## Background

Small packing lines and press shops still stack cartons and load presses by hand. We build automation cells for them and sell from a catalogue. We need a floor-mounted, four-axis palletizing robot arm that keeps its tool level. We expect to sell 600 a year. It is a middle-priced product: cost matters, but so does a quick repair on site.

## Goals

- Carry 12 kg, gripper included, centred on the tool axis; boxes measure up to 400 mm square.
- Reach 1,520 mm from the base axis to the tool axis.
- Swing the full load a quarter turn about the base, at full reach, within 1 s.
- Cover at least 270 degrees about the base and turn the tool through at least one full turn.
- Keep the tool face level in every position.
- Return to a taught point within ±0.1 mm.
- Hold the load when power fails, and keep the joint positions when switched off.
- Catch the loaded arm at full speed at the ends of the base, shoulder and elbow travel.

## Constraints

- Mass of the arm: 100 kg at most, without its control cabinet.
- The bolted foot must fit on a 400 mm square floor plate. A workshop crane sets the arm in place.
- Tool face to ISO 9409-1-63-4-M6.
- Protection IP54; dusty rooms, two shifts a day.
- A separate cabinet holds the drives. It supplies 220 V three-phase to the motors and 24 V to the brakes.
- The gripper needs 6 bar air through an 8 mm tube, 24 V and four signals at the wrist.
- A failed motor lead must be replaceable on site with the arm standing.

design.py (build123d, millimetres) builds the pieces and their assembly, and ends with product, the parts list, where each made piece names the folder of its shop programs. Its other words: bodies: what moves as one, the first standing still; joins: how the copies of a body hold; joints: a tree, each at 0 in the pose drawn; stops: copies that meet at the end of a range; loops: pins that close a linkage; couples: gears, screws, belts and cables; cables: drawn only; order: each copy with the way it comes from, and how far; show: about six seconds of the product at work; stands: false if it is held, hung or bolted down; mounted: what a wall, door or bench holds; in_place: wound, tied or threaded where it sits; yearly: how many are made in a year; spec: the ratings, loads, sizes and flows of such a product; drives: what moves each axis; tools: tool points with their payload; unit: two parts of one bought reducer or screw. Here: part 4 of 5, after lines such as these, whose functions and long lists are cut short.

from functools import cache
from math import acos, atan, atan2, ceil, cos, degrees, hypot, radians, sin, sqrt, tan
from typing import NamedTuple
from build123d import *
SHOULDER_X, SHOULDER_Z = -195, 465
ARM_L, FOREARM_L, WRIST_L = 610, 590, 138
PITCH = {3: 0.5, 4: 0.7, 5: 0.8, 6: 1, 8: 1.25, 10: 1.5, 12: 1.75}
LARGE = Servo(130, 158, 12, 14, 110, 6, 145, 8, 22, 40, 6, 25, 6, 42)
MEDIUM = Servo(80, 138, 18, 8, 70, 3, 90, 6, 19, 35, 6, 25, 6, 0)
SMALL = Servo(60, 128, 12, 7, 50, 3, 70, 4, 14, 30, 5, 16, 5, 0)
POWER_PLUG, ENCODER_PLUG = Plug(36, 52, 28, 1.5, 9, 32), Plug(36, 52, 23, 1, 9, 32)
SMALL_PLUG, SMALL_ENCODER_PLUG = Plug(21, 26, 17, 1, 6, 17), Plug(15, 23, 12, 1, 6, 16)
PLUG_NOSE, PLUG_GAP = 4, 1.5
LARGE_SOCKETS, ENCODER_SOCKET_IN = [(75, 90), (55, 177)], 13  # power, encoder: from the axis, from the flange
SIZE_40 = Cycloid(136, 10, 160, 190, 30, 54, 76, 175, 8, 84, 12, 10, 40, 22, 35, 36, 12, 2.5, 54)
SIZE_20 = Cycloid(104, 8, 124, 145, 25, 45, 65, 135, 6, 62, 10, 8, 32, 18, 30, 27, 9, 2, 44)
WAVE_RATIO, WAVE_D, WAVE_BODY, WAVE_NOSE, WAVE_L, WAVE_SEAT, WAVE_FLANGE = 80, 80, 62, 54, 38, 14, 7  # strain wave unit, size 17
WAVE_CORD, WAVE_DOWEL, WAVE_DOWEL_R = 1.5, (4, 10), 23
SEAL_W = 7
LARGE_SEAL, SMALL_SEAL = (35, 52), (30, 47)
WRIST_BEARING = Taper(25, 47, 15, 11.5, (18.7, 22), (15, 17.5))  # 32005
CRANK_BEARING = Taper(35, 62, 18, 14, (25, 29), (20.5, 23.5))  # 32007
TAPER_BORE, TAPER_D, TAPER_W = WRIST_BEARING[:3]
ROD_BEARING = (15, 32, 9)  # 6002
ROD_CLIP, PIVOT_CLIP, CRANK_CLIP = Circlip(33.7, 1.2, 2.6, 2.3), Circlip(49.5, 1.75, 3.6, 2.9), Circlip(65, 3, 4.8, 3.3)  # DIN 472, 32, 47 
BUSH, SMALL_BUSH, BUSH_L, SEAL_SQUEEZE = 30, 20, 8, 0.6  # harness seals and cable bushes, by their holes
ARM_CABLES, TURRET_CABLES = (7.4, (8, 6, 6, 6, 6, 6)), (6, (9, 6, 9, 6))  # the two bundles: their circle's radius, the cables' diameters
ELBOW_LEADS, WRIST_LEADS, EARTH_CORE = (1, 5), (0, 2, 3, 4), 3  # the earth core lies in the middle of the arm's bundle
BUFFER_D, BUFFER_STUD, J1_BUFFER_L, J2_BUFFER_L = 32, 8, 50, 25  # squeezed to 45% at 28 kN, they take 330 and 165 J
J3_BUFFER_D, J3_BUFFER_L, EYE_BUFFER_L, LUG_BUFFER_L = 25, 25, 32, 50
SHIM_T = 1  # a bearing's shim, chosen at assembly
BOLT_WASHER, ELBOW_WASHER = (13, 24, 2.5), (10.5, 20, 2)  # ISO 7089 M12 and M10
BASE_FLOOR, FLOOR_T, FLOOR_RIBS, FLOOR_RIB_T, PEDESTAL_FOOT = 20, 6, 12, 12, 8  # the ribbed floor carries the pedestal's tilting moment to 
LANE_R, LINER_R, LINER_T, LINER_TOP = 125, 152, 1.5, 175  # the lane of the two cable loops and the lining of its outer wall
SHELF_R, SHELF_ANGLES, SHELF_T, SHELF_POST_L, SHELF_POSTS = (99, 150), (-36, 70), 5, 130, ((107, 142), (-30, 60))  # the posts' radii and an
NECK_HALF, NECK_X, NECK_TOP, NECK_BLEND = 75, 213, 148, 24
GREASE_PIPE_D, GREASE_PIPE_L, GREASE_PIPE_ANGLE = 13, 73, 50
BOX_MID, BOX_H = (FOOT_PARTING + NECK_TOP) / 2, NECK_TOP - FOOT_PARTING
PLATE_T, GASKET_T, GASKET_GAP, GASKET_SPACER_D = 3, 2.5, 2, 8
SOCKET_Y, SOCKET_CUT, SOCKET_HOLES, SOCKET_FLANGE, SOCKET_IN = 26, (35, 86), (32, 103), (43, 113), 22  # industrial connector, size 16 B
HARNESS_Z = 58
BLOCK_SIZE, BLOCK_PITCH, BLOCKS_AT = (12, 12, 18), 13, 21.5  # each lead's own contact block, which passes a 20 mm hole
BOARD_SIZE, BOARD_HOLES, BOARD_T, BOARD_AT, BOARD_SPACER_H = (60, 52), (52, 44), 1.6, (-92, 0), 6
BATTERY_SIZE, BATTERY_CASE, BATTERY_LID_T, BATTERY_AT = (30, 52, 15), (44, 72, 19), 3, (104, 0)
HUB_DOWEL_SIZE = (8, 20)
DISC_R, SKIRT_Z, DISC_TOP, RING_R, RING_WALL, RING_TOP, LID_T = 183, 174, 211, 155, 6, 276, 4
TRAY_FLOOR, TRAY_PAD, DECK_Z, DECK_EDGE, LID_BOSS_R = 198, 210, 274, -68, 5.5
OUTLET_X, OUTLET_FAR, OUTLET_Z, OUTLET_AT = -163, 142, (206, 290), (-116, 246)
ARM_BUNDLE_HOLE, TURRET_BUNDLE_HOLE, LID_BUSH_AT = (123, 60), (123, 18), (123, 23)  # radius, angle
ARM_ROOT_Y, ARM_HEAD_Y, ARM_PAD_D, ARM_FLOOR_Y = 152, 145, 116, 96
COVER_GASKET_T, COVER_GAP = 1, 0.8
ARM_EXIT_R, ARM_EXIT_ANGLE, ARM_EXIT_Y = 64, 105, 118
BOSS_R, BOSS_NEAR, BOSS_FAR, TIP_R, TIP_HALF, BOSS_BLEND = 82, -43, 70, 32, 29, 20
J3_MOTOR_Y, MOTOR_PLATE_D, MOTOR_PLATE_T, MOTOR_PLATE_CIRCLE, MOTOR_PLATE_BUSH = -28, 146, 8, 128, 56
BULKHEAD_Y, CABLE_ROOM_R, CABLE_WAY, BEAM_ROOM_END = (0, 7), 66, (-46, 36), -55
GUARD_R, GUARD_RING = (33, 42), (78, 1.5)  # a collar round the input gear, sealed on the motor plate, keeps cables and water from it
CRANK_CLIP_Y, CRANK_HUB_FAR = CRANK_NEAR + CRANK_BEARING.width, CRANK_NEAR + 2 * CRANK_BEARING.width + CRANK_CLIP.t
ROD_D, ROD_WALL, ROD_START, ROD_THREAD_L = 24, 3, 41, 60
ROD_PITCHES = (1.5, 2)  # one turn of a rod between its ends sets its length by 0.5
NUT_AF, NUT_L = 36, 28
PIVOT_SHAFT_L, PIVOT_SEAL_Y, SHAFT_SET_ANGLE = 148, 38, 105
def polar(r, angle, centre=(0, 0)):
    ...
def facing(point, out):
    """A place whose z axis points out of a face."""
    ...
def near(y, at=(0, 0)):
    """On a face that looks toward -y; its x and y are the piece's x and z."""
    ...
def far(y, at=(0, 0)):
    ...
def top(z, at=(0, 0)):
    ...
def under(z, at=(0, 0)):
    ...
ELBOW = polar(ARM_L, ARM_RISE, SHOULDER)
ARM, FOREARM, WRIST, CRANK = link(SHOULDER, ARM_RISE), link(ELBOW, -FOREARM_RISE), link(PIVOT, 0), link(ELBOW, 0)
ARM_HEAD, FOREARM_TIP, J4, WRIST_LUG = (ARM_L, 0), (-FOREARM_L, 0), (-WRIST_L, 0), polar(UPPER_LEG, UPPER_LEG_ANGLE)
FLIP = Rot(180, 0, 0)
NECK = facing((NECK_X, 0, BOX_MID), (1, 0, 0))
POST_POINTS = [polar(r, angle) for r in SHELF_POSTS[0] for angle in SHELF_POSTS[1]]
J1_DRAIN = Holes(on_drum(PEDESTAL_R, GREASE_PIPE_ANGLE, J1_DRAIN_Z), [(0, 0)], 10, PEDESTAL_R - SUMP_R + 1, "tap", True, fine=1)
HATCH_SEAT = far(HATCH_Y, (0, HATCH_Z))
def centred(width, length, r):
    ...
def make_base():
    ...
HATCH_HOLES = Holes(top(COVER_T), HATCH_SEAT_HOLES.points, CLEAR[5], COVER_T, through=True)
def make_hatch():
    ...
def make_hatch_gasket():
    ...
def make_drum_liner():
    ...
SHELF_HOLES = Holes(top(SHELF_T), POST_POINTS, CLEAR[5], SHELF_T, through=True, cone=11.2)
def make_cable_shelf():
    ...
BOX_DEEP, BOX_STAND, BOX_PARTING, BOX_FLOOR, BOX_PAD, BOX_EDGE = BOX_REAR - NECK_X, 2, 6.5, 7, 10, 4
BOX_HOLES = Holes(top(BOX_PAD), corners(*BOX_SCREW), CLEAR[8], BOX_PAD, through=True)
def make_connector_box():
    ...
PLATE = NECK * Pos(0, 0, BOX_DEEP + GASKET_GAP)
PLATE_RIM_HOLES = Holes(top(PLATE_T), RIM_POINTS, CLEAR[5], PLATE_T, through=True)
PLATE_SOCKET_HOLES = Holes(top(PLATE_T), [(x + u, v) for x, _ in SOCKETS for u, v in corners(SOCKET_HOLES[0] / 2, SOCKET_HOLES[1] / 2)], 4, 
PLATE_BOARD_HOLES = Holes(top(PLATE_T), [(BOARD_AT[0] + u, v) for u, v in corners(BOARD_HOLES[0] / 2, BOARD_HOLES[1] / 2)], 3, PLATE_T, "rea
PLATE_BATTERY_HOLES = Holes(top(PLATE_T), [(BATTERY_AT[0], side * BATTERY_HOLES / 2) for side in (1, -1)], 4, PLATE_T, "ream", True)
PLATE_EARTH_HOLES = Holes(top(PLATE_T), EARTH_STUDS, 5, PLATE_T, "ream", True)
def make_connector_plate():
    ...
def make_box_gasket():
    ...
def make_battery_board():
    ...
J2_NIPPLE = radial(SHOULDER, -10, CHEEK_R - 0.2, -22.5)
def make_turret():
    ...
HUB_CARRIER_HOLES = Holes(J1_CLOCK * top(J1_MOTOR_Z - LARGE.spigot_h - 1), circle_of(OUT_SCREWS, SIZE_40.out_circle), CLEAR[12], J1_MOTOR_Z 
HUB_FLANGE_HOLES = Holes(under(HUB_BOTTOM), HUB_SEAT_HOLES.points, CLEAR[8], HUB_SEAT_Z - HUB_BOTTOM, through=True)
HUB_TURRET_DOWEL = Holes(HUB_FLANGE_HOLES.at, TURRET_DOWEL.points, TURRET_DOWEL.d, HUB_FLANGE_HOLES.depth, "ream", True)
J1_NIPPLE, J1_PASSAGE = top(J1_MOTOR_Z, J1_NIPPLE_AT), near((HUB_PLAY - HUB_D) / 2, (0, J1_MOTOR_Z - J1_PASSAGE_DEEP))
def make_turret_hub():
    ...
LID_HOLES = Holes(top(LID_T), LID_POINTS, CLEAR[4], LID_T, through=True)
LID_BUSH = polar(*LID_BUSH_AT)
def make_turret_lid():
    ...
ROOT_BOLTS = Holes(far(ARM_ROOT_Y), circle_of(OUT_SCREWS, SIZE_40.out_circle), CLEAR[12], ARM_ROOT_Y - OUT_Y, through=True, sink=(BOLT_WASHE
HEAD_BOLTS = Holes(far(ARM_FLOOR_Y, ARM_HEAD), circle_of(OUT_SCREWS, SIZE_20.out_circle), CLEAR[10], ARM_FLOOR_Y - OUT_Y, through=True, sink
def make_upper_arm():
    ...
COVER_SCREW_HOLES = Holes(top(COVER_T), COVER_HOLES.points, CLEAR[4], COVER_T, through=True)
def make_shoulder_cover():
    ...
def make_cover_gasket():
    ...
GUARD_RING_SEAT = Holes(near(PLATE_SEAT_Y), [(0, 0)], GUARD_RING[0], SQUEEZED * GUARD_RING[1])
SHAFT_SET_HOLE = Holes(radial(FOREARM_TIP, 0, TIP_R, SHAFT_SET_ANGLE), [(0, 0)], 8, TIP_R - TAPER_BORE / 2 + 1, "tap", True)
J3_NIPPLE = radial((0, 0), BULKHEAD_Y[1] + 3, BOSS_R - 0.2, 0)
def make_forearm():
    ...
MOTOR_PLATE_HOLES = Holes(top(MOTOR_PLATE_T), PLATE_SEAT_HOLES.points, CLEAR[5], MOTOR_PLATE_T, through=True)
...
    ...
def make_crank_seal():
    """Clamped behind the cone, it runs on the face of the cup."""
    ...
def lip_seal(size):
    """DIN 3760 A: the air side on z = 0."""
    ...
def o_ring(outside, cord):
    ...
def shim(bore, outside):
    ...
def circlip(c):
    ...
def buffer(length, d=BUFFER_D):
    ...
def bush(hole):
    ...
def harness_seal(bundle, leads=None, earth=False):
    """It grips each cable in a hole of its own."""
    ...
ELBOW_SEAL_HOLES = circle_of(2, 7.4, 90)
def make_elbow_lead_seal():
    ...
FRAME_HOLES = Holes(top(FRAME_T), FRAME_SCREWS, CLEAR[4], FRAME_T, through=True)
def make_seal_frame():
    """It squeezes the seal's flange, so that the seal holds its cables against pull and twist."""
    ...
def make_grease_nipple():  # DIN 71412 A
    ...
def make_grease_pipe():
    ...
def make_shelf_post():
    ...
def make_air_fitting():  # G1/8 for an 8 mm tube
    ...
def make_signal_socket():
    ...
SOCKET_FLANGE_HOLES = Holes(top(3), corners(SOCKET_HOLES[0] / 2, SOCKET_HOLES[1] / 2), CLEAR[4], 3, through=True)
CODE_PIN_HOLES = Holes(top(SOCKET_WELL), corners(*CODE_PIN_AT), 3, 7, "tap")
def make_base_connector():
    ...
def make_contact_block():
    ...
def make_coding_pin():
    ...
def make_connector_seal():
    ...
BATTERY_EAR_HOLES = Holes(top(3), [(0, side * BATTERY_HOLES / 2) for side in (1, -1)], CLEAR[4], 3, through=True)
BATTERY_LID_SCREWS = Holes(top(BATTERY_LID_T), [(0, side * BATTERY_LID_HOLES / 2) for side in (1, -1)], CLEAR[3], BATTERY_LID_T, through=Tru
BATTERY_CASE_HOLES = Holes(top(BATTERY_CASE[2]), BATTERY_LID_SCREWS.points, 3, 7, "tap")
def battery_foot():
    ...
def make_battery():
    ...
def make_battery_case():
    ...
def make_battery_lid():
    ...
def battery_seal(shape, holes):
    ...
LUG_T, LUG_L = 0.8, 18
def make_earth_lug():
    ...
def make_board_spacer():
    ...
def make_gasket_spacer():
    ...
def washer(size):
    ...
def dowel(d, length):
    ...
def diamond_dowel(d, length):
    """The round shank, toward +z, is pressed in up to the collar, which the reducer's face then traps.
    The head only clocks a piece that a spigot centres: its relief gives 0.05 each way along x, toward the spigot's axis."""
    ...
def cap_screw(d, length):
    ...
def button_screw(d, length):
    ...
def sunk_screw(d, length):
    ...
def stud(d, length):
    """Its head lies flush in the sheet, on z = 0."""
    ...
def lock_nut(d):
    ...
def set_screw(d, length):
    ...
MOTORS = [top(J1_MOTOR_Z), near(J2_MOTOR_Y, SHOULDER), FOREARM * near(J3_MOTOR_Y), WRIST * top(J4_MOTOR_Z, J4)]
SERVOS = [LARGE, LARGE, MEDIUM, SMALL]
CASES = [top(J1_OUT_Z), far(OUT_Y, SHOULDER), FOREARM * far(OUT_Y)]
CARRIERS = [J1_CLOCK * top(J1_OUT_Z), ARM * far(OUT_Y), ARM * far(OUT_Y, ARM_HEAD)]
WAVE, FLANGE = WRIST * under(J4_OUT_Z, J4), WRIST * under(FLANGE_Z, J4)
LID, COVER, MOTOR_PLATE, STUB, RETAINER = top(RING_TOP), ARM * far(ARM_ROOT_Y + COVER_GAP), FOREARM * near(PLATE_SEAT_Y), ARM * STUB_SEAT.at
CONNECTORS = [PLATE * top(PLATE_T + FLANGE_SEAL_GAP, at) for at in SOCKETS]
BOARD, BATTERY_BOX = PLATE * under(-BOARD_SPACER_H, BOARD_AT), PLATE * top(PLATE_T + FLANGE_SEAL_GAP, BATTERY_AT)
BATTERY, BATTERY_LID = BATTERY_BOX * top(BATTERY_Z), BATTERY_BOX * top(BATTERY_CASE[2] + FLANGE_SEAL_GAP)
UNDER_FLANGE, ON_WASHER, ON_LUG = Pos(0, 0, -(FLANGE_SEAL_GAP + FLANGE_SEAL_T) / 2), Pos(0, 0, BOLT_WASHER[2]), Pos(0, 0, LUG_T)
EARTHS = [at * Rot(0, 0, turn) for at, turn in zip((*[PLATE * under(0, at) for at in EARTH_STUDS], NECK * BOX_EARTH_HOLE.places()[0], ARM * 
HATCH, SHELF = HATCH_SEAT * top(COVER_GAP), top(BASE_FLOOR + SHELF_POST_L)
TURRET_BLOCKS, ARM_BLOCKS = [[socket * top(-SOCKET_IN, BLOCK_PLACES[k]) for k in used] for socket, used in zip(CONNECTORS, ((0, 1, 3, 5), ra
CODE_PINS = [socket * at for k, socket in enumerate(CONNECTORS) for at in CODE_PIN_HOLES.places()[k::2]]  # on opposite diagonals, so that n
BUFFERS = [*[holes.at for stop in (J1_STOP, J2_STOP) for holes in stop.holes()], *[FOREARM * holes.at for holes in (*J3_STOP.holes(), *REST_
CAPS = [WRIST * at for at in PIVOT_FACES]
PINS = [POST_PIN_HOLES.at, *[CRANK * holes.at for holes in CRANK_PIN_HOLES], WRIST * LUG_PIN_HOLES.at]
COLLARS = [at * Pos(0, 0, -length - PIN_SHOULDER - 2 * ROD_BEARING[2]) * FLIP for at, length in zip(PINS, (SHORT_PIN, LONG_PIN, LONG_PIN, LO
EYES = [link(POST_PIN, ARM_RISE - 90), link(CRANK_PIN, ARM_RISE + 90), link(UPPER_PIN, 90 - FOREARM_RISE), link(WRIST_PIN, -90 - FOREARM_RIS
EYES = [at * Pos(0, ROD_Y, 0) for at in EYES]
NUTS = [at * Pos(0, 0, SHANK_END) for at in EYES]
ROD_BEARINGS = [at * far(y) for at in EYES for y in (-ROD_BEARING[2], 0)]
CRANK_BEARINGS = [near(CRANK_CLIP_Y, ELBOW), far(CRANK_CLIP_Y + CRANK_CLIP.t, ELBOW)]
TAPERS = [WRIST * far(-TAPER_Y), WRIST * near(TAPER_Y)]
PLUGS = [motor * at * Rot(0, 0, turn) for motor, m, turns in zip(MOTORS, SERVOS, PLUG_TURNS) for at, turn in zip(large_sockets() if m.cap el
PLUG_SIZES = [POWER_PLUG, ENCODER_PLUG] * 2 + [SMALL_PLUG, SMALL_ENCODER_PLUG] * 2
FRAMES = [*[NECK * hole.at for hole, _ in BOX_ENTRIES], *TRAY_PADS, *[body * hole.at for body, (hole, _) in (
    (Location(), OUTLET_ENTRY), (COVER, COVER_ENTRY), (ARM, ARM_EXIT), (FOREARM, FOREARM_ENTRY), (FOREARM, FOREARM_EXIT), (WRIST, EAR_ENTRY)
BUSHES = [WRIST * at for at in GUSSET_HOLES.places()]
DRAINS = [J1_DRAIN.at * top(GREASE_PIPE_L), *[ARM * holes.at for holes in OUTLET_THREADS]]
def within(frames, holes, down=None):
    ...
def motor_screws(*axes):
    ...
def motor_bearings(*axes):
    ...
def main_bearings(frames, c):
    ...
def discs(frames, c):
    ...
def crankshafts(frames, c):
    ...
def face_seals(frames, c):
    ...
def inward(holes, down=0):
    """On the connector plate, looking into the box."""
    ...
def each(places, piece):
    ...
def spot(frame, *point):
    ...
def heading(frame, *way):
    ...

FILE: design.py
def bent(radius, *stations):
    """A run from corner to corner, as (body, point, direction) where each bend begins and ends."""
    points = [Vector(s[1]) for s in stations]
    ways = [(b - a).normalized() for a, b in zip(points, points[1:])]
    run = [(stations[0][0], points[0], ways[0])]
    for station, at, before, after in zip(stations[1:], points[1:], ways, ways[1:]):
        reach = (station[2] if len(station) == 3 else radius) * tan(radians(before.get_angle(after)) / 2)
        run += [(station[0], p, way) for p, way in ((at - before * reach, before), (at + after * reach, after)) if (p - run[-1][1]).dot(before) > 2]
    return run + [(stations[-1][0], points[-1], ways[-1])] * ((points[-1] - run[-1][1]).dot(ways[-1]) > 1)


def laid(run, bundle, k):
    """One cable of a bundle, at its place round the bundle's middle."""
    side, before, cable = Vector(0, *polar(bundle[0], 360 * k / len(bundle[1]))), run[0][2], []
    for body, at, way in run:
        if before.cross(way).length > 1e-4:
            side = side.rotate(Axis((0, 0, 0), before.cross(way)), before.get_angle(way))
        cable.append((body, at + side, way))
        before = way
    return cable


def clocked(place, run, bundle):
    """A seal's place, turned so that its first hole takes the bundle's first cable."""
    middle, first = min(zip(run, laid(run, bundle, 0)), key=lambda pair: (pair[0][1] - place.position).length)
    return Plane(place.position, first[1] - middle[1], Plane(place).z_dir).location


def branched(cable, lead, radius, *stations):
    """The cable goes on by itself, straight ahead for the lead."""
    body, at, way = cable[-1]
    return cable + bent(radius, (body, at), (body, at + way * lead), *stations)[1:]


def into(body, plug, length, lead):
    """The last two stations before a plug whose cable leaves along its z."""
    return (body, spot(plug, 0, 0, length + lead)), (body, spot(plug, 0, 0, length))


def into_plug(body, k, lead):
    return into(body, PLUGS[k] * facing((0, 0, PLUG_SIZES[k].outlet), (1, 0, 0)), PLUG_SIZES[k].d / 2 + PLUG_NOSE, lead)


# The two J1 loops share one lane, 54 wide, and open opposite ways; both bends travel half as far as the turret, so they never meet. They roll on 7.5 cable diameters.
# The lower runs lie on the floor. The upper runs glide on the shelf, where no bend comes, and hang free over 230 at most. At both ends of J1 each run has 6 degrees or more to spare.
TURRET_LOOP, ARM_LOOP = (-1, -120, TURRET_BUNDLE_HOLE), (1, 160, ARM_BUNDLE_HOLE)  # the way round, the angle of the bend, the hole in the turret
LOOP_START, LOOP_LOW, LOOP_TOP, BEND = 30, BASE_FLOOR + 12, 168, 34
SERVICE_LOOP = [(235, SOCKET_Y, BOX_MID + BLOCKS_AT), (235, 132, 112), (256, 132, 35), (256, SOCKET_Y, HARNESS_Z)]  # the connector plate draws off 180 mm
SHOULDER_BOW = [(OUTLET_AT[0], 190, OUTLET_AT[1]), (OUTLET_AT[0] + 30, 215, 360), (SHOULDER_X, 230, SHOULDER_Z)]
# The loops bow out to the far side for their slack: 405 between the frames at the elbow, 250 at the wrist. So long, they stay 13 or more from the upper rod, with the buffers squeezed.
ELBOW_BOW, WRIST_BOW = (-205, 212, -20), (-503, 92, 68)


def in_lane(body, way, angle, z, slope):
    return body, Vector(*polar(LANE_R, angle), z), Vector(*polar(cos(radians(slope)), angle + 90 * way), sin(radians(slope)))


def angles(first, last):
    count = ceil(abs(last - first) / 30)
    return [first + (last - first) * k / count for k in range(count + 1)]


def rolling_loop(way, bend, hole):
    """Along the floor, up in a half circle, and back under the turret."""
    r = (LOOP_TOP - LOOP_LOW) / 2
    return [*[in_lane("base", way, a, LOOP_LOW, 0) for a in angles(way * LOOP_START, bend)],
            *[in_lane("base" if t <= 90 else "turret", way, bend + way * degrees(r * sin(radians(t)) / LANE_R), LOOP_LOW + r * (1 - cos(radians(t))), t) for t in angles(30, 150)],
            *[in_lane("turret", way, a, LOOP_TOP, 180) for a in angles(bend, hole[1] + way * degrees((BEND + 1) / LANE_R))]]


def bundle_run(way, bend, hole, *onward):
    """From a connector through its service loop, the neck and the rolling loop, and up through the turret's floor."""
    loop, y = rolling_loop(way, bend, hole), way * SOCKET_Y
    box = [(spot(CONNECTORS[0], 0, 0, -SOCKET_IN).X, y, SERVICE_LOOP[0][2]), *[(x, way * across, z) for x, across, z in SERVICE_LOOP], (NECK_X - 20, y, HARNESS_Z)]
    corner = ((LANE_R - SOCKET_Y * sin(radians(LOOP_START))) / cos(radians(LOOP_START)), y, LOOP_LOW)
    return bent(BEND, *[("base", p) for p in box], ("base", corner, 1.5 * BEND), loop[0][:2])[:-1] + loop[:-1] + bent(BEND, loop[-1][:2], ("turret", (*polar(*hole), LOOP_TOP)), *onward)


def on_axis(body, k, *heights):
    """Corners before and behind a harness seal."""
    return [(body, spot(FRAMES[k - 1], 0, 0, z)) for z in heights]


# A frame clamps the bundle at both ends of each loop, and at the shoulder it only twists; here each point goes with the nearer link
TO_ARM = [*[("turret", (*polar(ARM_BUNDLE_HOLE[0], angle), OUTLET_AT[1])) for angle in (ARM_BUNDLE_HOLE[1], 105)], *on_axis("turret", 5, -54), *[("turret", p) for p in SHOULDER_BOW]]
TO_FOREARM = [*TO_ARM, ("upper arm", (SHOULDER_X, ARM_EXIT_Y, SHOULDER_Z)), *on_axis("upper arm", 7, -ARM_EXIT_R, 45), ("forearm", spot(FOREARM, *ELBOW_BOW), 1.5 * BEND), *on_axis("forearm", 8, 170)]
TO_WRIST = [*TO_FOREARM, *on_axis("forearm", 8, -BUSH_L - BEND), *on_axis("forearm", 9, -BUSH_L - BEND, 56), ("forearm", spot(FOREARM, *WRIST_BOW), 2 * BEND), *on_axis("wrist", 10, 36, -BUSH_L)]
EARTH_RUN, ELBOW_BUNDLE, WRIST_BUNDLE = [bundle_run(*ARM_LOOP, *way) for way in ([*TO_ARM, *on_axis("upper arm", 6, -BUSH_L)], [*TO_FOREARM, *on_axis("forearm", 8, -BUSH_L)], TO_WRIST)]
TURRET_BUNDLE = bundle_run(*TURRET_LOOP, *[("turret", (*at, z)) for at, z in ((polar(*TURRET_BUNDLE_HOLE), TRAY_PAD + 18), (LID_BUSH, RING_TOP - 18), (LID_BUSH, RING_TOP + LID_T + 2))])
TURRET_SEALS = [clocked(at, TURRET_BUNDLE, TURRET_CABLES) for at in (FRAMES[0], FRAMES[2], LID * top(LID_T, LID_BUSH))]
ARM_SEALS = [clocked(at, WRIST_BUNDLE, ARM_CABLES) for at in (FRAMES[1], *FRAMES[3:])]


def cable(d, run, finish="black rubber"):
    return {"d": d, "finish": finish, "through": [[body, [round(v, 2) for v in at], [round(v, 3) for v in way]] for body, at, way in run]}


def from_block(run, bundle, k):
    """One lead of a bundle, from its own contact block."""
    (body, _, way), *onward = laid(run, bundle, k)
    return [(body, (TURRET_BLOCKS if bundle is TURRET_CABLES else ARM_BLOCKS)[k].position, way), *onward]


def large_motor_lead(k, plug, lead, last, *way):
    d = TURRET_CABLES[1][k]
    return cable(d, branched(from_block(TURRET_BUNDLE, TURRET_CABLES, k), lead, 3.1 * d, *[("turret", p) for p in way], *into_plug("turret", plug, last)[not last:]))


def elbow_motor_lead(k):
    """One passes over the gear's guard, the other under it."""
    d, side, r = ARM_CABLES[1][ELBOW_LEADS[k]], (-1, 1)[k], GUARD_R[1] + 7
    hole = ELBOW_SEAL_HOLES[0][1]
    way = [(x, y, side * z) for x, y, z in ((-80, -6, 6), (-17, -4, r), (29, -4, r), (MOTOR_PLATE_BUSH, -4, hole), (MOTOR_PLATE_BUSH, -42, hole))]
    return cable(d, branched(from_block(ELBOW_BUNDLE, ARM_CABLES, ELBOW_LEADS[k]), 32, 3.3 * d, *[("forearm", spot(FOREARM, *p)) for p in way], *into_plug("forearm", 4 + k, 10)))


def wrist_lead(k, lead, end, **look):
    d = ARM_CABLES[1][k]
    return cable(d, branched(from_block(WRIST_BUNDLE, ARM_CABLES, k), lead, 3.1 * d, *end), **look)


def battery_lead(side):
    """One pole, from the pack through the plate and over the connectors to its pin on the board."""
    (x, y), pole = BOARD_PLUGS["battery"], (0, -side * 1.25)
    return bent(10, *[("base", p) for p in (spot(BATTERY, *pole, 0), spot(BATTERY, *pole, -36), spot(BOARD, x, y + side * 1.25, 28), spot(BOARD, x, y + side * 1.25, BOARD_T))])


def earth_lead(run):
    return cable(EARTH_CORE, run, "green plastic")


def at_lug(body, k, *leads):
    return [(body, spot(EARTHS[k - 1], 0, LUG_L + lead, 2.8)) for lead in leads]


BOARD_PLUGS = {"battery": (-20, 0), "J1 and J2": (18, -8), "J3 and J4": (18, 8)}


# ================================================================ assembly
if __name__ == "__main__":
    assembly = Compound(children=[
        make_base(),  # Base-1
        make_drum_liner(),  # Drum liner-1
        SHELF * make_cable_shelf(),  # Cable shelf-1
        HATCH * make_hatch(),  # Hatch-1
        HATCH_SEAT * top((COVER_GAP - COVER_GASKET_T) / 2) * make_hatch_gasket(),  # Hatch gasket-1
        NECK * make_connector_box(),  # Connector box-1
        NECK * Pos(0, 0, BOX_DEEP + (GASKET_GAP - GASKET_T) / 2) * make_box_gasket(),  # Box gasket-1
        PLATE * make_connector_plate(),  # Connector plate-1
        BOARD * make_battery_board(),  # Battery board-1
        make_turret(),  # Turret-1
        make_turret_hub(),  # Turret hub-1
        LID * make_turret_lid(),  # Turret lid-1
        ARM * make_upper_arm(),  # Upper arm-1
        COVER * make_shoulder_cover(),  # Shoulder cover-1
        ARM * far(ARM_ROOT_Y + (COVER_GAP - COVER_GASKET_T) / 2) * make_cover_gasket(),  # Cover gasket-1
        FOREARM * make_forearm(),  # Forearm-1
        MOTOR_PLATE * make_elbow_motor_plate(),  # Elbow motor plate-1
        STUB * make_crank_stub(),  # Crank stub-1
        RETAINER * make_crank_retainer(),  # Crank retainer-1
        CRANK * make_bell_crank(),  # Bell crank-1
        PINS[0] * make_short_rod_pin(),  # Short rod pin-1
        *each(PINS[1:], make_rod_pin()),  # Rod pin
        *each(COLLARS, make_pin_collar()),  # Pin collar
        *each(EYES[::2], make_rod_end()),  # Rod end
        *each(EYES[1::2], make_coarse_rod_end()),  # Coarse rod end
        *each(NUTS[::2], make_rod_nut()),  # Rod nut
        *each(NUTS[1::2], make_coarse_rod_nut()),  # Coarse rod nut
        EYES[0] * Pos(0, 0, ROD_START) * make_lower_rod(),  # Lower rod-1
        EYES[2] * Pos(0, 0, ROD_START) * make_upper_rod(),  # Upper rod-1
        WRIST * make_wrist_housing(),  # Wrist housing-1
        FOREARM * near(0, FOREARM_TIP) * Rot(0, 0, SHAFT_SET_ANGLE) * make_wrist_shaft(),  # Wrist shaft-1
        *each([FOREARM * near(-TIP_HALF, FOREARM_TIP), FOREARM * far(TIP_HALF, FOREARM_TIP)], make_wrist_spacer()),  # Wrist spacer
        *each(CAPS, make_pivot_cap()),  # Pivot cap
        FLANGE * make_tool_flange(),  # Tool flange-1
        *each(MOTORS[:2], servo_case(LARGE)),  # Large motor case
        *each(MOTORS[:2], servo_stator(LARGE)),  # Large motor stator
        *each(MOTORS[:2], servo_rotor(LARGE)),  # Large motor rotor
        *each(MOTORS[:2], servo_brake(LARGE)),  # Large motor brake
        *each(MOTORS[:2], servo_encoder(LARGE)),  # Large motor encoder
        *each(motor_bearings(0, 1), servo_bearing(LARGE)),  # Large motor bearing
        *each([at * large_sockets()[0] * Pos(0, 0, -10) for at in MOTORS[:2]], make_motor_socket()),  # Power socket
        *each([at * large_sockets()[1] * Pos(0, 0, -ENCODER_SOCKET_IN) for at in MOTORS[:2]], make_encoder_socket()),  # Encoder socket
        MOTORS[2] * servo_case(MEDIUM),  # Elbow motor case-1
        MOTORS[2] * servo_stator(MEDIUM),  # Elbow motor stator-1
        MOTORS[2] * servo_rotor(MEDIUM),  # Elbow motor rotor-1
        MOTORS[2] * servo_brake(MEDIUM),  # Elbow motor brake-1
        MOTORS[2] * servo_encoder(MEDIUM),  # Elbow motor encoder-1
        *each(motor_bearings(2), servo_bearing(MEDIUM)),  # Elbow motor bearing
        MOTORS[3] * servo_case(SMALL),  # Wrist motor case-1
        MOTORS[3] * servo_stator(SMALL),  # Wrist motor stator-1
        MOTORS[3] * servo_rotor(SMALL),  # Wrist motor rotor-1
        MOTORS[3] * servo_brake(SMALL),  # Wrist motor brake-1
        MOTORS[3] * servo_encoder(SMALL),  # Wrist motor encoder-1
        *each(motor_bearings(3), servo_bearing(SMALL)),  # Wrist motor bearing
        *each(PLUGS[0:4:2], angled_plug(POWER_PLUG)),  # Motor plug
        *each(PLUGS[1:4:2], angled_plug(ENCODER_PLUG)),  # Encoder plug
        *each(PLUGS[4::2], angled_plug(SMALL_PLUG)),  # Small plug
        *each(PLUGS[5::2], angled_plug(SMALL_ENCODER_PLUG)),  # Small encoder plug
        *each([at * key_place(m) for at, m in zip(MOTORS[:3], SERVOS)], make_key(LARGE)),  # Motor key
        MOTORS[3] * key_place(SMALL) * make_key(SMALL),  # Wrist motor key-1
        *each(CASES[:2], cycloid_case(SIZE_40)),  # Large reducer case
        *each(CARRIERS[:2], cycloid_carrier(SIZE_40)),  # Large reducer carrier
        *each(main_bearings(CASES[:2], SIZE_40), cycloid_bearing(SIZE_40)),  # Large reducer bearing
        *each(discs(CARRIERS[:2], SIZE_40), cycloid_disc(SIZE_40)),  # Large reducer disc
        *each(crankshafts(CARRIERS[:2], SIZE_40), cycloid_crank(SIZE_40)),  # Large reducer crankshaft
        CASES[2] * cycloid_case(SIZE_20),  # Elbow reducer case-1
        CARRIERS[2] * cycloid_carrier(SIZE_20),  # Elbow reducer carrier-1
        *each(main_bearings(CASES[2:], SIZE_20), cycloid_bearing(SIZE_20)),  # Elbow reducer bearing
        *each(discs(CARRIERS[2:], SIZE_20), cycloid_disc(SIZE_20)),  # Elbow reducer disc
        *each(crankshafts(CARRIERS[2:], SIZE_20), cycloid_crank(SIZE_20)),  # Elbow reducer crankshaft
        MOTORS[0] * make_base_input_gear(),  # Base input gear-1
        MOTORS[1] * make_shoulder_input_gear(),  # Shoulder input gear-1
        MOTORS[2] * make_elbow_input_gear(),  # Elbow input gear-1
        WAVE * make_circular_spline(),  # Circular spline-1
        WAVE * make_crossed_roller_bearing(),  # Crossed roller bearing-1
        WAVE * make_flexspline(),  # Flexspline-1
        MOTORS[3] * make_wave_generator(),  # Wave generator-1
        *each([at * Pos(0, 0, -SIZE_40.seat - 10) for at in CASES[:2]], o_ring(SIZE_40.case, SIZE_40.cord)),  # Large O-ring
        CASES[2] * Pos(0, 0, -SIZE_20.seat - 10) * o_ring(SIZE_20.case, SIZE_20.cord),  # Elbow O-ring-1
        *each(face_seals(CARRIERS[:2], SIZE_40), o_ring(SIZE_40.face_seal, SIZE_40.cord)),  # Large face O-ring
        face_seals(CARRIERS[2:], SIZE_20)[0] * o_ring(SIZE_20.face_seal, SIZE_20.cord),  # Elbow face O-ring-1
        WAVE * Pos(0, 0, WAVE_GROOVE) * o_ring(WAVE_BODY, WAVE_CORD),  # Wrist O-ring-1
        MOTORS[3] * Pos(0, 0, -J4_RING_SEAT.depth / 2) * o_ring(SMALL.spigot + 2 * WAVE_CORD, WAVE_CORD),  # Wrist motor O-ring-1
        *each([at * under(-LARGE.spigot_h - 1) for at in MOTORS[:2]], lip_seal(LARGE_SEAL)),  # Large lip seal
        *each([FOREARM * far(BULKHEAD_Y[1] - SEAL_W), WRIST * near(-PIVOT_SEAL_Y), WRIST * far(PIVOT_SEAL_Y)], lip_seal(SMALL_SEAL)),  # Small lip seal
        *each([WRIST * far(-PIVOT_SEAL_Y), WRIST * near(PIVOT_SEAL_Y)], circlip(PIVOT_CLIP)),  # Pivot circlip
        far(CRANK_CLIP_Y, ELBOW) * circlip(CRANK_CLIP),  # Crank circlip-1
        FOREARM * GUARD_RING_SEAT.places(GUARD_RING_SEAT.depth / 2)[0] * o_ring(*GUARD_RING),  # Guard O-ring-1
        *each(TAPERS, taper_outer_ring(WRIST_BEARING)),  # Taper bearing outer ring
        *each(TAPERS, taper_inner_ring(WRIST_BEARING)),  # Taper bearing inner ring
        *each([at * Pos(0, 0, -SHIM_T) for at in TAPERS], shim(37, TAPER_D)),  # Pivot shim
        RETAINER * Pos(0, 0, -SHIM_T) * shim(25, CRANK_BEARING.bore),  # Crank shim-1
        *each(CRANK_BEARINGS, taper_outer_ring(CRANK_BEARING)),  # Crank bearing outer ring
        *each(CRANK_BEARINGS, taper_inner_ring(CRANK_BEARING)),  # Crank bearing inner ring
        *each([at * top(CRANK_BEARING.width) for at in CRANK_BEARINGS], make_crank_seal()),  # Crank seal
        *each(ROD_BEARINGS, outer_ring(ROD_BEARING)),  # Rod bearing outer ring
        *each(ROD_BEARINGS, inner_ring(ROD_BEARING)),  # Rod bearing inner ring
        *each([at * far(ROD_BEARING[2]) for at in EYES], circlip(ROD_CLIP)),  # Circlip
        *each([at * Pos(SIZE_40.out_circle / 2, 0) for at in CARRIERS[:2]], diamond_dowel(SIZE_40.dowel, 2 * SIZE_40.dowel)),  # Large dowel
        CARRIERS[2] * Pos(SIZE_20.out_circle / 2, 0) * diamond_dowel(SIZE_20.dowel, 2 * SIZE_20.dowel),  # Elbow dowel-1
        HUB_TURRET_DOWEL.places(HUB_DOWEL_SIZE[1])[0] * dowel(*HUB_DOWEL_SIZE),  # Hub dowel-1
        WAVE * Pos(WAVE_DOWEL_R, 0) * diamond_dowel(*WAVE_DOWEL),  # Flange dowel-1
        *each(BUFFERS[:2], buffer(J1_BUFFER_L)),  # Base buffer
        *each(BUFFERS[2:4], buffer(J2_BUFFER_L)),  # Shoulder buffer
        *each(BUFFERS[4:6], buffer(J3_BUFFER_L, J3_BUFFER_D)),  # Elbow buffer
        BUFFERS[6] * buffer(EYE_BUFFER_L),  # Eye buffer-1
        BUFFERS[7] * buffer(LUG_BUFFER_L),  # Lug buffer-1
        *each(TURRET_SEALS, harness_seal(TURRET_CABLES)),  # Turret harness seal
        *each(ARM_SEALS[:4], harness_seal(ARM_CABLES, earth=True)),  # Arm harness seal
        *each(ARM_SEALS[4:6], harness_seal(ARM_CABLES)),  # Elbow harness seal
        *each(ARM_SEALS[6:], harness_seal(ARM_CABLES, WRIST_LEADS)),  # Wrist harness seal
        *each(FRAMES, make_seal_frame()),  # Seal frame
        *each(BUSHES, bush(SMALL_BUSH)),  # Small cable bush
        MOTOR_PLATE * MOTOR_PLATE_BUSH_HOLE.places()[0] * make_elbow_lead_seal(),  # Elbow lead seal-1
        *each([top(BASE_FLOOR, at) for at in POST_POINTS], make_shelf_post()),  # Shelf post
        J1_DRAIN.at * make_grease_pipe(),  # Grease pipe-1
        *each([J1_NIPPLE, J2_NIPPLE, FOREARM * J3_NIPPLE], make_grease_nipple()),  # Grease nipple
        WRIST * AIR_HOLE.places()[0] * make_air_fitting(),  # Air fitting-1
        WRIST * SIGNAL_HOLES[0].at * make_signal_socket(),  # Signal socket-1
        *each(CONNECTORS, make_base_connector()),  # Base connector
        *each(TURRET_BLOCKS + ARM_BLOCKS, make_contact_block()),  # Contact block
        *each(CODE_PINS, make_coding_pin()),  # Coding pin
        *each([at * UNDER_FLANGE for at in CONNECTORS], make_connector_seal()),  # Connector seal
        BATTERY * make_battery(),  # Battery-1
        BATTERY_BOX * make_battery_case(),  # Battery case-1
        BATTERY_BOX * UNDER_FLANGE * battery_seal(battery_foot(), BATTERY_EAR_HOLES),  # Battery case seal-1
        BATTERY_LID * make_battery_lid(),  # Battery lid-1
        BATTERY_LID * UNDER_FLANGE * battery_seal(centred(*BATTERY_CASE[:2], 5), BATTERY_LID_SCREWS),  # Battery lid seal-1
        *each(EARTHS, make_earth_lug()),  # Earth lug
        *each(inward(PLATE_BOARD_HOLES, PLATE_T), make_board_spacer()),  # Board spacer
        *each(inward(PLATE_RIM_HOLES, PLATE_T), make_gasket_spacer()),  # Gasket spacer
        *each([*HUB_CARRIER_HOLES.places(), *within(ARM, ROOT_BOLTS)], washer(BOLT_WASHER)),  # Bolt washer
        *each(within(ARM, HEAD_BOLTS), washer(ELBOW_WASHER)),  # Elbow washer
        *each(within(CASES[:2], cycloid_case_holes(SIZE_40)), cap_screw(8, 40)),  # Large case screw
        *each(within(CASES[2], cycloid_case_holes(SIZE_20)), cap_screw(6, 30)),  # Elbow case screw
        *each(within(WAVE, WAVE_CASE_HOLES), cap_screw(3, 12)),  # Wrist case screw
        *each([at * ON_WASHER for at in HUB_CARRIER_HOLES.places()], cap_screw(12, 40)),  # Hub bolt
        *each(HUB_FLANGE_HOLES.places(), cap_screw(8, 25)),  # Turret screw
        *each([at * ON_WASHER for at in within(ARM, ROOT_BOLTS)], cap_screw(12, 35)),  # Shoulder bolt

        *each([at * top(ELBOW_WASHER[2]) for at in within(ARM, HEAD_BOLTS)], cap_screw(10, 30)),  # Elbow bolt
        *each(within(FLANGE, FLANGE_BOLTS), cap_screw(5, 10)),  # Flange screw
        *each(motor_screws(0, 1), cap_screw(8, 30)),  # Large motor screw
        *each(motor_screws(2), cap_screw(6, 16)),  # Elbow motor screw
        *each(motor_screws(3), cap_screw(4, 16)),  # Wrist motor screw
        *each([at * under(-m.shaft_l - GEAR_WALL) for at, m in zip(MOTORS[:3], SERVOS)], cap_screw(6, 30)),  # Gear screw
        MOTORS[3] * under(-SMALL.shaft_l - WAVE_WALL) * cap_screw(5, 12),  # Generator screw-1
        *each(within(MOTOR_PLATE, MOTOR_PLATE_HOLES), cap_screw(5, 16)),  # Motor plate screw
        *each(within(STUB, STUB_FLANGE_HOLES), sunk_screw(6, 16)),  # Stub screw
        *each(within(RETAINER, RETAINER_HOLES), sunk_screw(5, 16)),  # Retainer screw
        *each(within(PINS, PIN_FLANGE_HOLES), cap_screw(4, 12)),  # Pin screw
        *each(within(COLLARS, COLLAR_HOLE), cap_screw(8, 20)),  # Collar screw
        *each(within(CAPS, CAP_HOLES), cap_screw(4, 10)),  # Cap screw
        *each(within(NUTS, NUT_SET_HOLES), set_screw(5, 6)),  # Nut set screw
        FOREARM * SHAFT_SET_HOLE.places(TIP_R - TAPER_BORE / 2 + SHAFT_FLAT[0] - 20)[0] * set_screw(8, 20),  # Shaft set screw-1
        *each([at * Pos(0, 0, -1) for at in DRAINS], set_screw(10, 8)),  # Drain plug
        *each([*within(WRIST, PIVOT_GREASE, 3), J1_PASSAGE * Pos(0, 0, -0.5)], set_screw(6, 6)),  # Grease plug
        *each(within(LID, LID_HOLES), button_screw(4, 10)),  # Lid screw
        *each(within(COVER, COVER_SCREW_HOLES), button_screw(4, 10)),  # Cover screw
        *each(within(HATCH, HATCH_HOLES), button_screw(5, 12)),  # Hatch screw
        *each(within(SHELF, SHELF_HOLES), sunk_screw(5, 12)),  # Shelf screw
        *each(within(FRAMES, FRAME_HOLES), button_screw(4, 12)),  # Frame screw
        *each(within(NECK, BOX_HOLES), cap_screw(8, 20)),  # Box screw
        *each(within(PLATE, PLATE_RIM_HOLES), button_screw(5, 12)),  # Plate screw
        *each(within(PLATE, PLATE_SOCKET_HOLES, PLATE_T), stud(4, 15)),  # Connector stud
        *each(within(CONNECTORS, SOCKET_FLANGE_HOLES), lock_nut(4)),  # Connector nut
        *each(within(PLATE, PLATE_BATTERY_HOLES, PLATE_T), stud(4, 15)),  # Battery stud
        *each(within(BATTERY_BOX, BATTERY_EAR_HOLES), lock_nut(4)),  # Battery nut
        *each(within(BATTERY_LID, BATTERY_LID_SCREWS), button_screw(3, 10)),  # Battery lid screw
        *each(inward(PLATE_BOARD_HOLES), stud(3, 16)),  # Board stud
        *each(inward(PLATE_BOARD_HOLES, PLATE_T + BOARD_SPACER_H + BOARD_T), lock_nut(3)),  # Board nut
        *each(inward(PLATE_EARTH_HOLES), stud(5, 12)),  # Earth stud
        *each([at * ON_LUG for at in EARTHS[:2]], lock_nut(5)),  # Earth nut
        EARTHS[2] * ON_LUG * cap_screw(5, 20),  # Base earth screw-1
        EARTHS[3] * ON_LUG * cap_screw(5, 8),  # Arm earth screw-1
    ])


# ================================================================ product
def copies(name, first, last=None):
    """The first so many copies of a piece, or those from first to last."""
    return [f"{name}-{k}" for k in (range(1, first + 1) if last is None else range(first, last + 1))]


def made(name, material, finish, **more):
    return {name: {"folder": name.lower().replace(" ", "_"), "material": material, "finish": finish, **more}}


def bought(name, what, grams, material="alloy steel 42CrMo4", finish="ground steel", **more):
    return {name: {"bought": what, "material": material, "finish": finish, "grams": grams, **more}}


def standard(what, *names, finish="blackened steel"):
    return {name: {"bought": what, "finish": finish} for name in names}


def thread(male, d, pitch, at, z0, z1):
    return {"male": male, "d": d, "pitch": pitch, "from": list(spot(at, 0, 0, z0)), "to": list(spot(at, 0, 0, z1))}


def tapped(*groups):
    return [thread(False, h.d, h.pitch, at, 0, -h.depth) for h in groups for at in h.places(0)]


def motor_pieces(name, what, m, grams):
    case, stator, rotor, brake, encoder, bearing = grams
    return {**bought(f"{name} case", what, case, "aluminium 6063-T6", "black paint", threads=[thread(True, p.thread, p.pitch, at, 0, p.engaged) for at, p in ([] if m.cap else small_sockets(m))]), **bought(f"{name} stator", what, stator, "copper", "copper"),
            **bought(f"{name} rotor", what, rotor, "steel C45", threads=tapped(shaft_end_hole(m))), **bought(f"{name} brake", what, brake, "mild steel S235", "zinc steel"),
            **bought(f"{name} encoder", what, encoder, "PBT-GF30", "green plastic"), **bought(f"{name} bearing", what, bearing, "bearing steel 100Cr6")}


def plug_piece(name, what, p, grams):
    return bought(name, what, grams, "zinc", "black paint", threads=[thread(False, p.thread, p.pitch, HERE, 0, p.engaged)])


def buffer_piece(name, length, grams, d=BUFFER_D, shore=95):
    return bought(name, f"polyurethane crash buffer {d} x {length}, {shore} Shore A, on a steel stud M8", grams, "TPU", "white plastic", threads=[thread(True, BUFFER_STUD, PITCH[BUFFER_STUD], HERE, 0, -BUFFER_STUD)])


def reducer_pieces(name, what, c, grams):
    case, carrier, bearing, wheel, crank = grams
    return {**bought(f"{name} case", what, case, finish="blackened steel"), **bought(f"{name} carrier", what, carrier, threads=tapped(cycloid_out_holes(c))), **bought(f"{name} bearing", what, bearing, "bearing steel 100Cr6"),
            **bought(f"{name} disc", what, wheel, "bearing steel 100Cr6"), **bought(f"{name} crankshaft", what, crank, "case-hardening steel 16MnCr5")}


def motor_fixed(name, k=1):
    return [f"{name} {part}-{k}" for part in ("case", "stator", "brake", "encoder")] + copies(f"{name} bearing", 2 * k - 1, 2 * k) + [f"Power socket-{k}", f"Encoder socket-{k}"] * (name == "Large motor")


def reducer_case(name, k=1):
    return [f"{name} case-{k}", *copies(f"{name} bearing", 2 * k - 1, 2 * k)]


def reducer_output(name, k=1):
    return [f"{name} carrier-{k}", *copies(f"{name} disc", 2 * k - 1, 2 * k), *copies(f"{name} crankshaft", 3 * k - 2, 3 * k)]


def pivot_pieces(k):
    """What stays with the lug at a rod's end."""
    return [ROD_PINS[k - 1], *copies("Pin screw", 3 * k - 2, 3 * k), f"Pin collar-{k}", f"Collar screw-{k}", *copies("Rod bearing inner ring", 2 * k - 1, 2 * k)]


def at_eye(name, k):
    """Each rod's second end has the coarser thread."""
    return f"{name}-{(k + 1) // 2}" if k % 2 else f"Coarse {name.lower()}-{k // 2}"


def entry_pieces(*frames):
    return [copy for k in frames for copy in (FRAMED_SEALS[k - 1][0], f"Seal frame-{k}", *copies("Frame screw", 2 * k - 1, 2 * k))]


def eye_pieces(k):
    return [at_eye("Rod end", k), at_eye("Rod nut", k), f"Circlip-{k}", *copies("Nut set screw", 2 * k - 1, 2 * k), *copies("Rod bearing outer ring", 2 * k - 1, 2 * k)]


def put(what, way=None, travel=60):
    """way: a direction, or a place along whose z axis the piece comes."""
    step = {"put": [what] if isinstance(what, str) else what}
    return step if way is None else {**step, "from": [round(v, 5) for v in (heading(way, 0, 0, 1) if isinstance(way, Location) else way)], "travel": travel}


def group(name, way, travel, *steps):
    return [{"group": name, "steps": list(steps)}, put("@" + name, way, travel)]


def buffer_steps(*names, first):
    return [put(name, at, 20) for name, at in zip(names, BUFFERS[first:])]


def entry_steps(*frames):
    return [put(what, FRAMES[k - 1], 30) for k in frames for what in (*entry_pieces(k)[:2], entry_pieces(k)[2:])]


def tray_steps(k, aside):
    """The two in the turret's tray go in sideways, under the post's beam."""
    seal, frame, *screws = entry_pieces(k)
    return [put(seal, UP, 70), {"put": [frame], "path": [[0, 0, 8], [*aside, 0], [0, 0, 60]]}, put(screws, UP, 75)]


def reducer_steps(label, name, k, ring_copy, at, screws):
    return [*group(label, at, 150, put(reducer_case(name, k) + reducer_output(name, k)), {"put": [ring_copy], "in_place": "opened"}), put(screws, at, 120)]


def motor_steps(axis, name, k, key, gear, screw, screws):
    at = MOTORS[axis]
    return [*group(f"J{axis + 1} motor", at, 340, put([*motor_fixed(name, k), f"{name} rotor-{k}"]), put(key, at * key_place(SERVOS[axis]), 20), put(gear, at * FLIP), put(screw, at * FLIP, 110)), put(screws, at, 220)]


def rod_steps(name, k):
    ends = []
    for n in (k, k + 1):
        ends += [put(at_eye("Rod nut", n), EYES[n - 1] * FLIP, 90), put(at_eye("Rod end", n), EYES[n - 1] * FLIP), put(copies("Nut set screw", 2 * n - 1, 2 * n), NEAR, 20),
                 *[put([f"Rod bearing outer ring-{b}", f"Rod bearing inner ring-{b}"], FAR, 40) for b in (2 * n - 1, 2 * n)], put(f"Circlip-{n}", FAR, 20)]
    pins = []
    for n in (k, k + 1):
        pins += [put(ROD_PINS[n - 1], PINS[n - 1], 90), put(copies("Pin screw", 3 * n - 2, 3 * n), PINS[n - 1], 40), put(f"Pin collar-{n}", COLLARS[n - 1], 20), put(f"Collar screw-{n}", COLLARS[n - 1], 30)]
    return [*group(name.lower(), EYES[k - 1] * Rot(0, 90, 0), 120, put(f"{name}-1"), *ends), *pins]


def hinge(name, on, moves, at, axis, **more):
    return {"name": name, "type": "hinge", "on": on, "moves": moves, "at": list(at), "axis": list(axis), **more}


def across_at(point, y):
    return point[0], y, point[1]


def drive(joint, name, k, rated, peak, speed):
    return {"joint": joint, "by": [f"{name} stator-{k}", f"{name} rotor-{k}"], "rated": rated, "peak": peak, "speed": speed, "brake": True}


def pose(seconds, j1, j2, j3, j4):
    return {"move": {"J1": j1, "J2": j2, "J3": j3, "J4": j4}, "seconds": seconds}


UP, DOWN, NEAR, FAR, REAR, FRONT = (0, 0, 1), (0, 0, -1), (0, -1, 0), (0, 1, 0), (1, 0, 0), (-1, 0, 0)
OUTER_STUDS, INNER_STUDS = [*copies("Connector stud", 8), *copies("Battery stud", 2)], [*copies("Board stud", 4), *copies("Earth stud", 2)]
FRAMED_SEALS = [("Turret harness seal-1", "Connector box"), ("Arm harness seal-1", "Connector box"), ("Turret harness seal-2", "Turret"), ("Arm harness seal-2", "Turret"), ("Arm harness seal-3", "Turret"),
                ("Arm harness seal-4", "Shoulder cover"), ("Elbow harness seal-1", "Upper arm"), ("Elbow harness seal-2", "Forearm"), ("Wrist harness seal-1", "Forearm"), ("Wrist harness seal-2", "Wrist housing")]
FOREARM_BUFFERS = [*copies("Elbow buffer", 2), "Eye buffer-1", "Lug buffer-1"]
ROD_PINS, ARM_PINS = ["Short rod pin-1", *copies("Rod pin", 3)], ["Large dowel-2", "Elbow dowel-1"]
CAST, WHITE = "aluminium A356", "white paint"  # the aluminium castings come from the foundry heat treated to T6
LARGE_MOTOR = "AC servo motor, 130 frame, 220 V 1.5 kW, 4.8 N m, 4500 rpm at most, with 24 V brake and absolute encoder"
ELBOW_MOTOR = "AC servo motor, 80 frame, 220 V 750 W, 2.4 N m, 5000 rpm at most, with 24 V brake and absolute encoder"
WRIST_MOTOR = "AC servo motor, 60 frame, 220 V 400 W, 1.3 N m, 5000 rpm at most, with 24 V brake and absolute encoder"
LARGE_REDUCER = "cycloidal reducer, size 40E, 121 to 1, 412 N m, with main bearings and input gear"
ELBOW_REDUCER = "cycloidal reducer, size 20E, 121 to 1, 167 N m, with main bearings and input gear"
WRIST_REDUCER = "strain wave reducer unit, size 17, 80 to 1, 22 N m, with crossed roller bearing"
TAPER, CRANK_TAPER = "taper roller bearing 32005, 25 x 47 x 15", "taper roller bearing 32007, 35 x 62 x 18, 54 kN static"
CONNECTOR = "modular industrial connector, size 16 B, 500 V 40 A, bulkhead housing with its flange seal, IP65"
BATTERY_HOLDER = "bulkhead battery box for a pack of two AA cells, with plug socket, lead, screwed lid and seals, IP65"
HERE = Location()

product = {
    "name": "Four-axis palletizing arm, 1520 mm, 12 kg",
    "yearly": 600,
    "pieces": {
        **made("Base", "ductile iron", WHITE), **made("Connector box", CAST, WHITE), **made("Connector plate", "aluminium 5052-H32", WHITE), **made("Box gasket", "rubber EPDM", "black rubber"),
        **made("Battery board", "FR4", "green plastic"), **made("Turret", CAST, WHITE), **made("Turret hub", "aluminium 6061-T6", "aluminium"), **made("Turret lid", "aluminium 5052-H32", WHITE),
        **made("Upper arm", CAST, WHITE), **made("Shoulder cover", "aluminium 5052-H32", WHITE), **made("Forearm", CAST, WHITE), **made("Elbow motor plate", "aluminium 6061-T6", "black paint"),
        **made("Crank stub", "steel C45", "blackened steel"), **made("Crank retainer", "aluminium 6061-T6", WHITE), **made("Bell crank", CAST, WHITE), **made("Cover gasket", "rubber EPDM", "black rubber"),
        **made("Short rod pin", "alloy steel 42CrMo4", WHITE), **made("Rod pin", "alloy steel 42CrMo4", WHITE), **made("Pin collar", "aluminium 6061-T6", WHITE),
        **made("Rod end", "steel C45", WHITE, threads=tapped(eye_thread(ROD_PITCHES[0]))), **made("Rod nut", "steel C45", WHITE, threads=[thread(False, ROD_D, ROD_PITCHES[0], HERE, 0, NUT_L)]),
        **made("Coarse rod end", "steel C45", WHITE, threads=tapped(eye_thread(ROD_PITCHES[1]))), **made("Coarse rod nut", "steel C45", WHITE, threads=[thread(False, ROD_D, ROD_PITCHES[1], HERE, 0, NUT_L)]),
        **{k: v for name, centres in (("Lower rod", ARM_L), ("Upper rod", FOREARM_L)) for k, v in made(name, "structural steel S355", WHITE, threads=[
            thread(True, ROD_D, pitch, HERE, z, z + ROD_THREAD_L) for pitch, z in zip(ROD_PITCHES, (0, centres - 2 * ROD_START - ROD_THREAD_L))]).items()},
        **made("Wrist housing", CAST, WHITE), **made("Wrist shaft", "alloy steel 42CrMo4", "ground steel"), **made("Wrist spacer", "steel C45", "ground steel"), **made("Pivot cap", "aluminium 6061-T6", WHITE),
        **made("Tool flange", "steel C45", "nickel"), **made("Hatch", "aluminium 5052-H32", WHITE), **made("Hatch gasket", "rubber EPDM", "black rubber"),
        **made("Drum liner", "PP", "white plastic"), **made("Cable shelf", "acetal (POM)", "white plastic"),
        **motor_pieces("Large motor", LARGE_MOTOR, LARGE, (2200, 2600, 1600, 750, 100, 110)),
        **bought("Power socket", LARGE_MOTOR, 50, "zinc", "black paint", threads=[thread(True, POWER_PLUG.thread, POWER_PLUG.pitch, HERE, 8, 19)]),
        **bought("Encoder socket", LARGE_MOTOR, 50, "zinc", "black paint", threads=[thread(True, ENCODER_PLUG.thread, ENCODER_PLUG.pitch, HERE, 11, 22)]),
        **motor_pieces("Elbow motor", ELBOW_MOTOR, MEDIUM, (950, 1250, 650, 400, 80, 33)), **motor_pieces("Wrist motor", WRIST_MOTOR, SMALL, (370, 500, 260, 170, 60, 19)),
        **plug_piece("Motor plug", "keyed angled servo power plug, 6 poles, M28 coupling nut, 500 V 23 A, IP67", POWER_PLUG, 90),
        **plug_piece("Encoder plug", "keyed angled encoder plug, 9 poles, shielded, M23 coupling nut, 60 V 3 A, IP67", ENCODER_PLUG, 90),
        **plug_piece("Small plug", "keyed angled servo power plug, 7 poles, M17 coupling nut, 630 V 14 A, IP67", SMALL_PLUG, 40),
        **plug_piece("Small encoder plug", "keyed angled encoder plug, 8 poles, shielded, M12 coupling nut, 30 V 2 A, IP67", SMALL_ENCODER_PLUG, 18),
        **bought("Motor key", "motor shaft key 6 x 6 x 25, round ends", 7, "steel C45"), **bought("Wrist motor key", "motor shaft key 5 x 5 x 16, round ends", 3, "steel C45"),
        **reducer_pieces("Large reducer", LARGE_REDUCER, SIZE_40, (3100, 3000, 400, 600, 300)), **reducer_pieces("Elbow reducer", ELBOW_REDUCER, SIZE_20, (1600, 1500, 200, 300, 150)),
        **bought("Base input gear", LARGE_REDUCER, 350), **bought("Shoulder input gear", LARGE_REDUCER, 200), **bought("Elbow input gear", ELBOW_REDUCER, 130),
        **bought("Circular spline", WRIST_REDUCER, 330), **bought("Crossed roller bearing", WRIST_REDUCER, 50, "bearing steel 100Cr6"), **bought("Flexspline", WRIST_REDUCER, 200, threads=tapped(WAVE_OUT_HOLES)), **bought("Wave generator", WRIST_REDUCER, 100),
        **standard("ORING 155x2.5", "Large O-ring", finish="black rubber"), **standard("ORING 120x2", "Elbow O-ring", finish="black rubber"),
        **standard("ORING 49x2.5", "Large face O-ring", finish="black rubber"), **standard("ORING 40x2", "Elbow face O-ring", finish="black rubber"),
        **standard("ORING 59x1.5", "Wrist O-ring", finish="black rubber"), **standard("ORING 50x1.5", "Wrist motor O-ring", finish="black rubber"), **standard("ORING 75x1.5", "Guard O-ring", finish="black rubber"),
        **bought("Pivot shim", "shim ring 37 x 47 x 1, steel, DIN 988", 5, "steel DC01"), **bought("Crank shim", "shim ring 25 x 35 x 1, steel, DIN 988", 4, "steel DC01"),
        **bought("Large lip seal", "rotary shaft seal 35 x 52 x 7, type A, nbr", 18, "rubber", "black rubber"), **bought("Small lip seal", "rotary shaft seal 30 x 47 x 7, type A, nbr", 16, "rubber", "black rubber"),
        **bought("Taper bearing outer ring", TAPER, 36, "bearing steel 100Cr6"), **bought("Taper bearing inner ring", TAPER, 74, "bearing steel 100Cr6"),
        **bought("Crank bearing outer ring", CRANK_TAPER, 75, "bearing steel 100Cr6"), **bought("Crank bearing inner ring", CRANK_TAPER, 150, "bearing steel 100Cr6"),
        **bought("Crank seal", "steel sealing ring for a taper roller bearing 32007, Nilos type AV", 6, "steel DC01", "zinc steel"),
        **standard("BEARING 6002", "Rod bearing outer ring", "Rod bearing inner ring", finish="ground steel"),
        **bought("Circlip", "bore circlip DIN 472 32 x 1.2, groove 33.7 x 1.3", 2.3, "spring steel", "blackened steel", flexible=True),
        **bought("Pivot circlip", "bore circlip DIN 472 47 x 1.75, groove 49.5 x 1.85", 7, "spring steel", "blackened steel", flexible=True),
        **bought("Crank circlip", "bore circlip DIN 472 62 x 3, heavy type, groove 65 x 3.15", 20, "spring steel", "blackened steel", flexible=True),
        **bought("Large dowel", "hardened diamond locating pin 10 x 20 with collar, shank p6, head f7", 11, "bearing steel 100Cr6"), **bought("Elbow dowel", "hardened diamond locating pin 8 x 16 with collar, shank p6, head f7", 6, "bearing steel 100Cr6"),
        **standard("ISO2338 8x20", "Hub dowel", finish="ground steel"), **bought("Flange dowel", "hardened diamond locating pin 4 x 10 with collar, shank p6, head f7", 1, "bearing steel 100Cr6"),
        **buffer_piece("Base buffer", J1_BUFFER_L, 60), **buffer_piece("Shoulder buffer", J2_BUFFER_L, 36),
        **buffer_piece("Elbow buffer", J3_BUFFER_L, 24, J3_BUFFER_D, 75), **buffer_piece("Eye buffer", EYE_BUFFER_L, 42, shore=60), **buffer_piece("Lug buffer", LUG_BUFFER_L, 60, shore=65),
        **{k: v for name, count in (("Turret", "four"), ("Arm", "seven"), ("Elbow", "six"), ("Wrist", "four thin")) for k, v in bought(
            f"{name} harness seal", f"split rubber cable grommet for a 30 mm hole, {count} cables, IP54", 6, "rubber", "black rubber").items()},
        **bought("Seal frame", "split cable entry frame for one round grommet, with strain relief, two holes at 50", 12, "PA6-GF30", "black plastic"),
        **bought("Small cable bush", "push-in rubber cable bush for a 20 mm hole", 2, "rubber", "black rubber"),
        **bought("Elbow lead seal", "split rubber cable grommet for a 20 mm hole, two cables, IP54", 3, "rubber", "black rubber"),
        **bought("Shelf post", "aluminium hexagon standoff M5 x 130, male and female, 8 across flats", 19, "aluminium 6061-T6", "aluminium",
                 threads=[thread(True, 5, PITCH[5], HERE, 0, -FLOOR_T), thread(False, 5, PITCH[5], HERE, SHELF_POST_L, SHELF_POST_L - 10)]),
        **bought("Grease pipe", "grease extension M10x1, male and female, 73 long", 60, "mild steel S235", "zinc steel", threads=[thread(True, 10, 1, HERE, 0, -6), thread(False, 10, 1, HERE, GREASE_PIPE_L, GREASE_PIPE_L - 10)]),
        **bought("Drain plug", "taper screw plug DIN 906 M10x1, hexagon socket", 4, "mild steel S235", "zinc steel", threads=[thread(True, 10, 1, HERE, 0, -8)]),
        **bought("Grease nipple", "grease nipple M8x1, DIN 71412 A, straight", 4.4, "zinc steel", "zinc steel", threads=[thread(True, 8, 1, HERE, -5.5, 0)]),
        **bought("Air fitting", "one-touch air fitting, G1/8 for 8 mm tube, 10 bar", 17, "brass", "nickel", threads=[thread(True, *G_EIGHTH, HERE, 0, -6)]),
        **bought("Signal socket", "M12 panel socket with moulded lead, 6 pins, 30 V 2 A, IP67", 15, "brass", "nickel", threads=[thread(True, 12, 1, HERE, 0, -9)]),
        **bought("Base connector", CONNECTOR, 200, "aluminium A380", "grey paint", threads=tapped(CODE_PIN_HOLES)), **bought("Connector seal", CONNECTOR, 3, "rubber NBR", "black rubber"),
        **bought("Contact block", "keyed clip-in module of the industrial connector, 12 x 12, for one lead's crimp contacts or the air tube", 8, "PBT-GF30", "grey plastic"),
        **bought("Coding pin", "coding pin M3 for the industrial connector", 1.5, "mild steel S235", "zinc steel", threads=[thread(True, 3, PITCH[3], HERE, 0, -5)]),
        **bought("Battery", "encoder battery pack, two lithium cells ER14505 in parallel, 3.6 V, protected, sleeved, with a plug lead", 42, "ABS", "black plastic"),
        **bought("Battery case", BATTERY_HOLDER, 45, "ABS", "black plastic", threads=tapped(BATTERY_CASE_HOLES)), **bought("Battery lid", BATTERY_HOLDER, 10, "ABS", "black plastic"),
        **bought("Battery case seal", BATTERY_HOLDER, 5, "rubber NBR", "black rubber"), **bought("Battery lid seal", BATTERY_HOLDER, 3, "rubber NBR", "black rubber"),
        **bought("Earth lug", "ring terminal M5 for 2.5 mm2", 2, "copper", "tin"),
        **bought("Board spacer", "aluminium round spacer M3 x 6, plain, outside 6", 0.33, "aluminium 6061-T6", "aluminium"), **bought("Gasket spacer", "steel round spacer M5 x 2, plain, outside 8", 0.44, "mild steel S235", "zinc steel"),
        **standard("ISO7089 M12", "Bolt washer"),  # 300 HV; under it a bolt's 41 kN presses 133 MPa on the casting
        **standard("ISO7089 M10", "Elbow washer"),  # 300 HV; 28 kN presses 129 MPa, and friction then carries 780 N m
        **standard("STUD M4x15", "Connector stud", "Battery stud", finish="zinc steel"), **standard("STUD M3x16", "Board stud", finish="zinc steel"), **standard("STUD M5x12", "Earth stud", finish="zinc steel"),
        **standard("ISO10511 M4", "Connector nut", "Battery nut", finish="zinc steel"), **standard("ISO10511 M3", "Board nut", finish="zinc steel"), **standard("ISO7040 M5", "Earth nut", finish="zinc steel"),
        **standard("ISO4762 M12x40", "Hub bolt"), **standard("ISO4762 M12x35", "Shoulder bolt"), **standard("ISO4762 M10x30", "Elbow bolt"),
        **standard("ISO4762 M5x20", "Base earth screw", finish="zinc steel"), **standard("ISO4762 M5x8", "Arm earth screw", finish="zinc steel"),
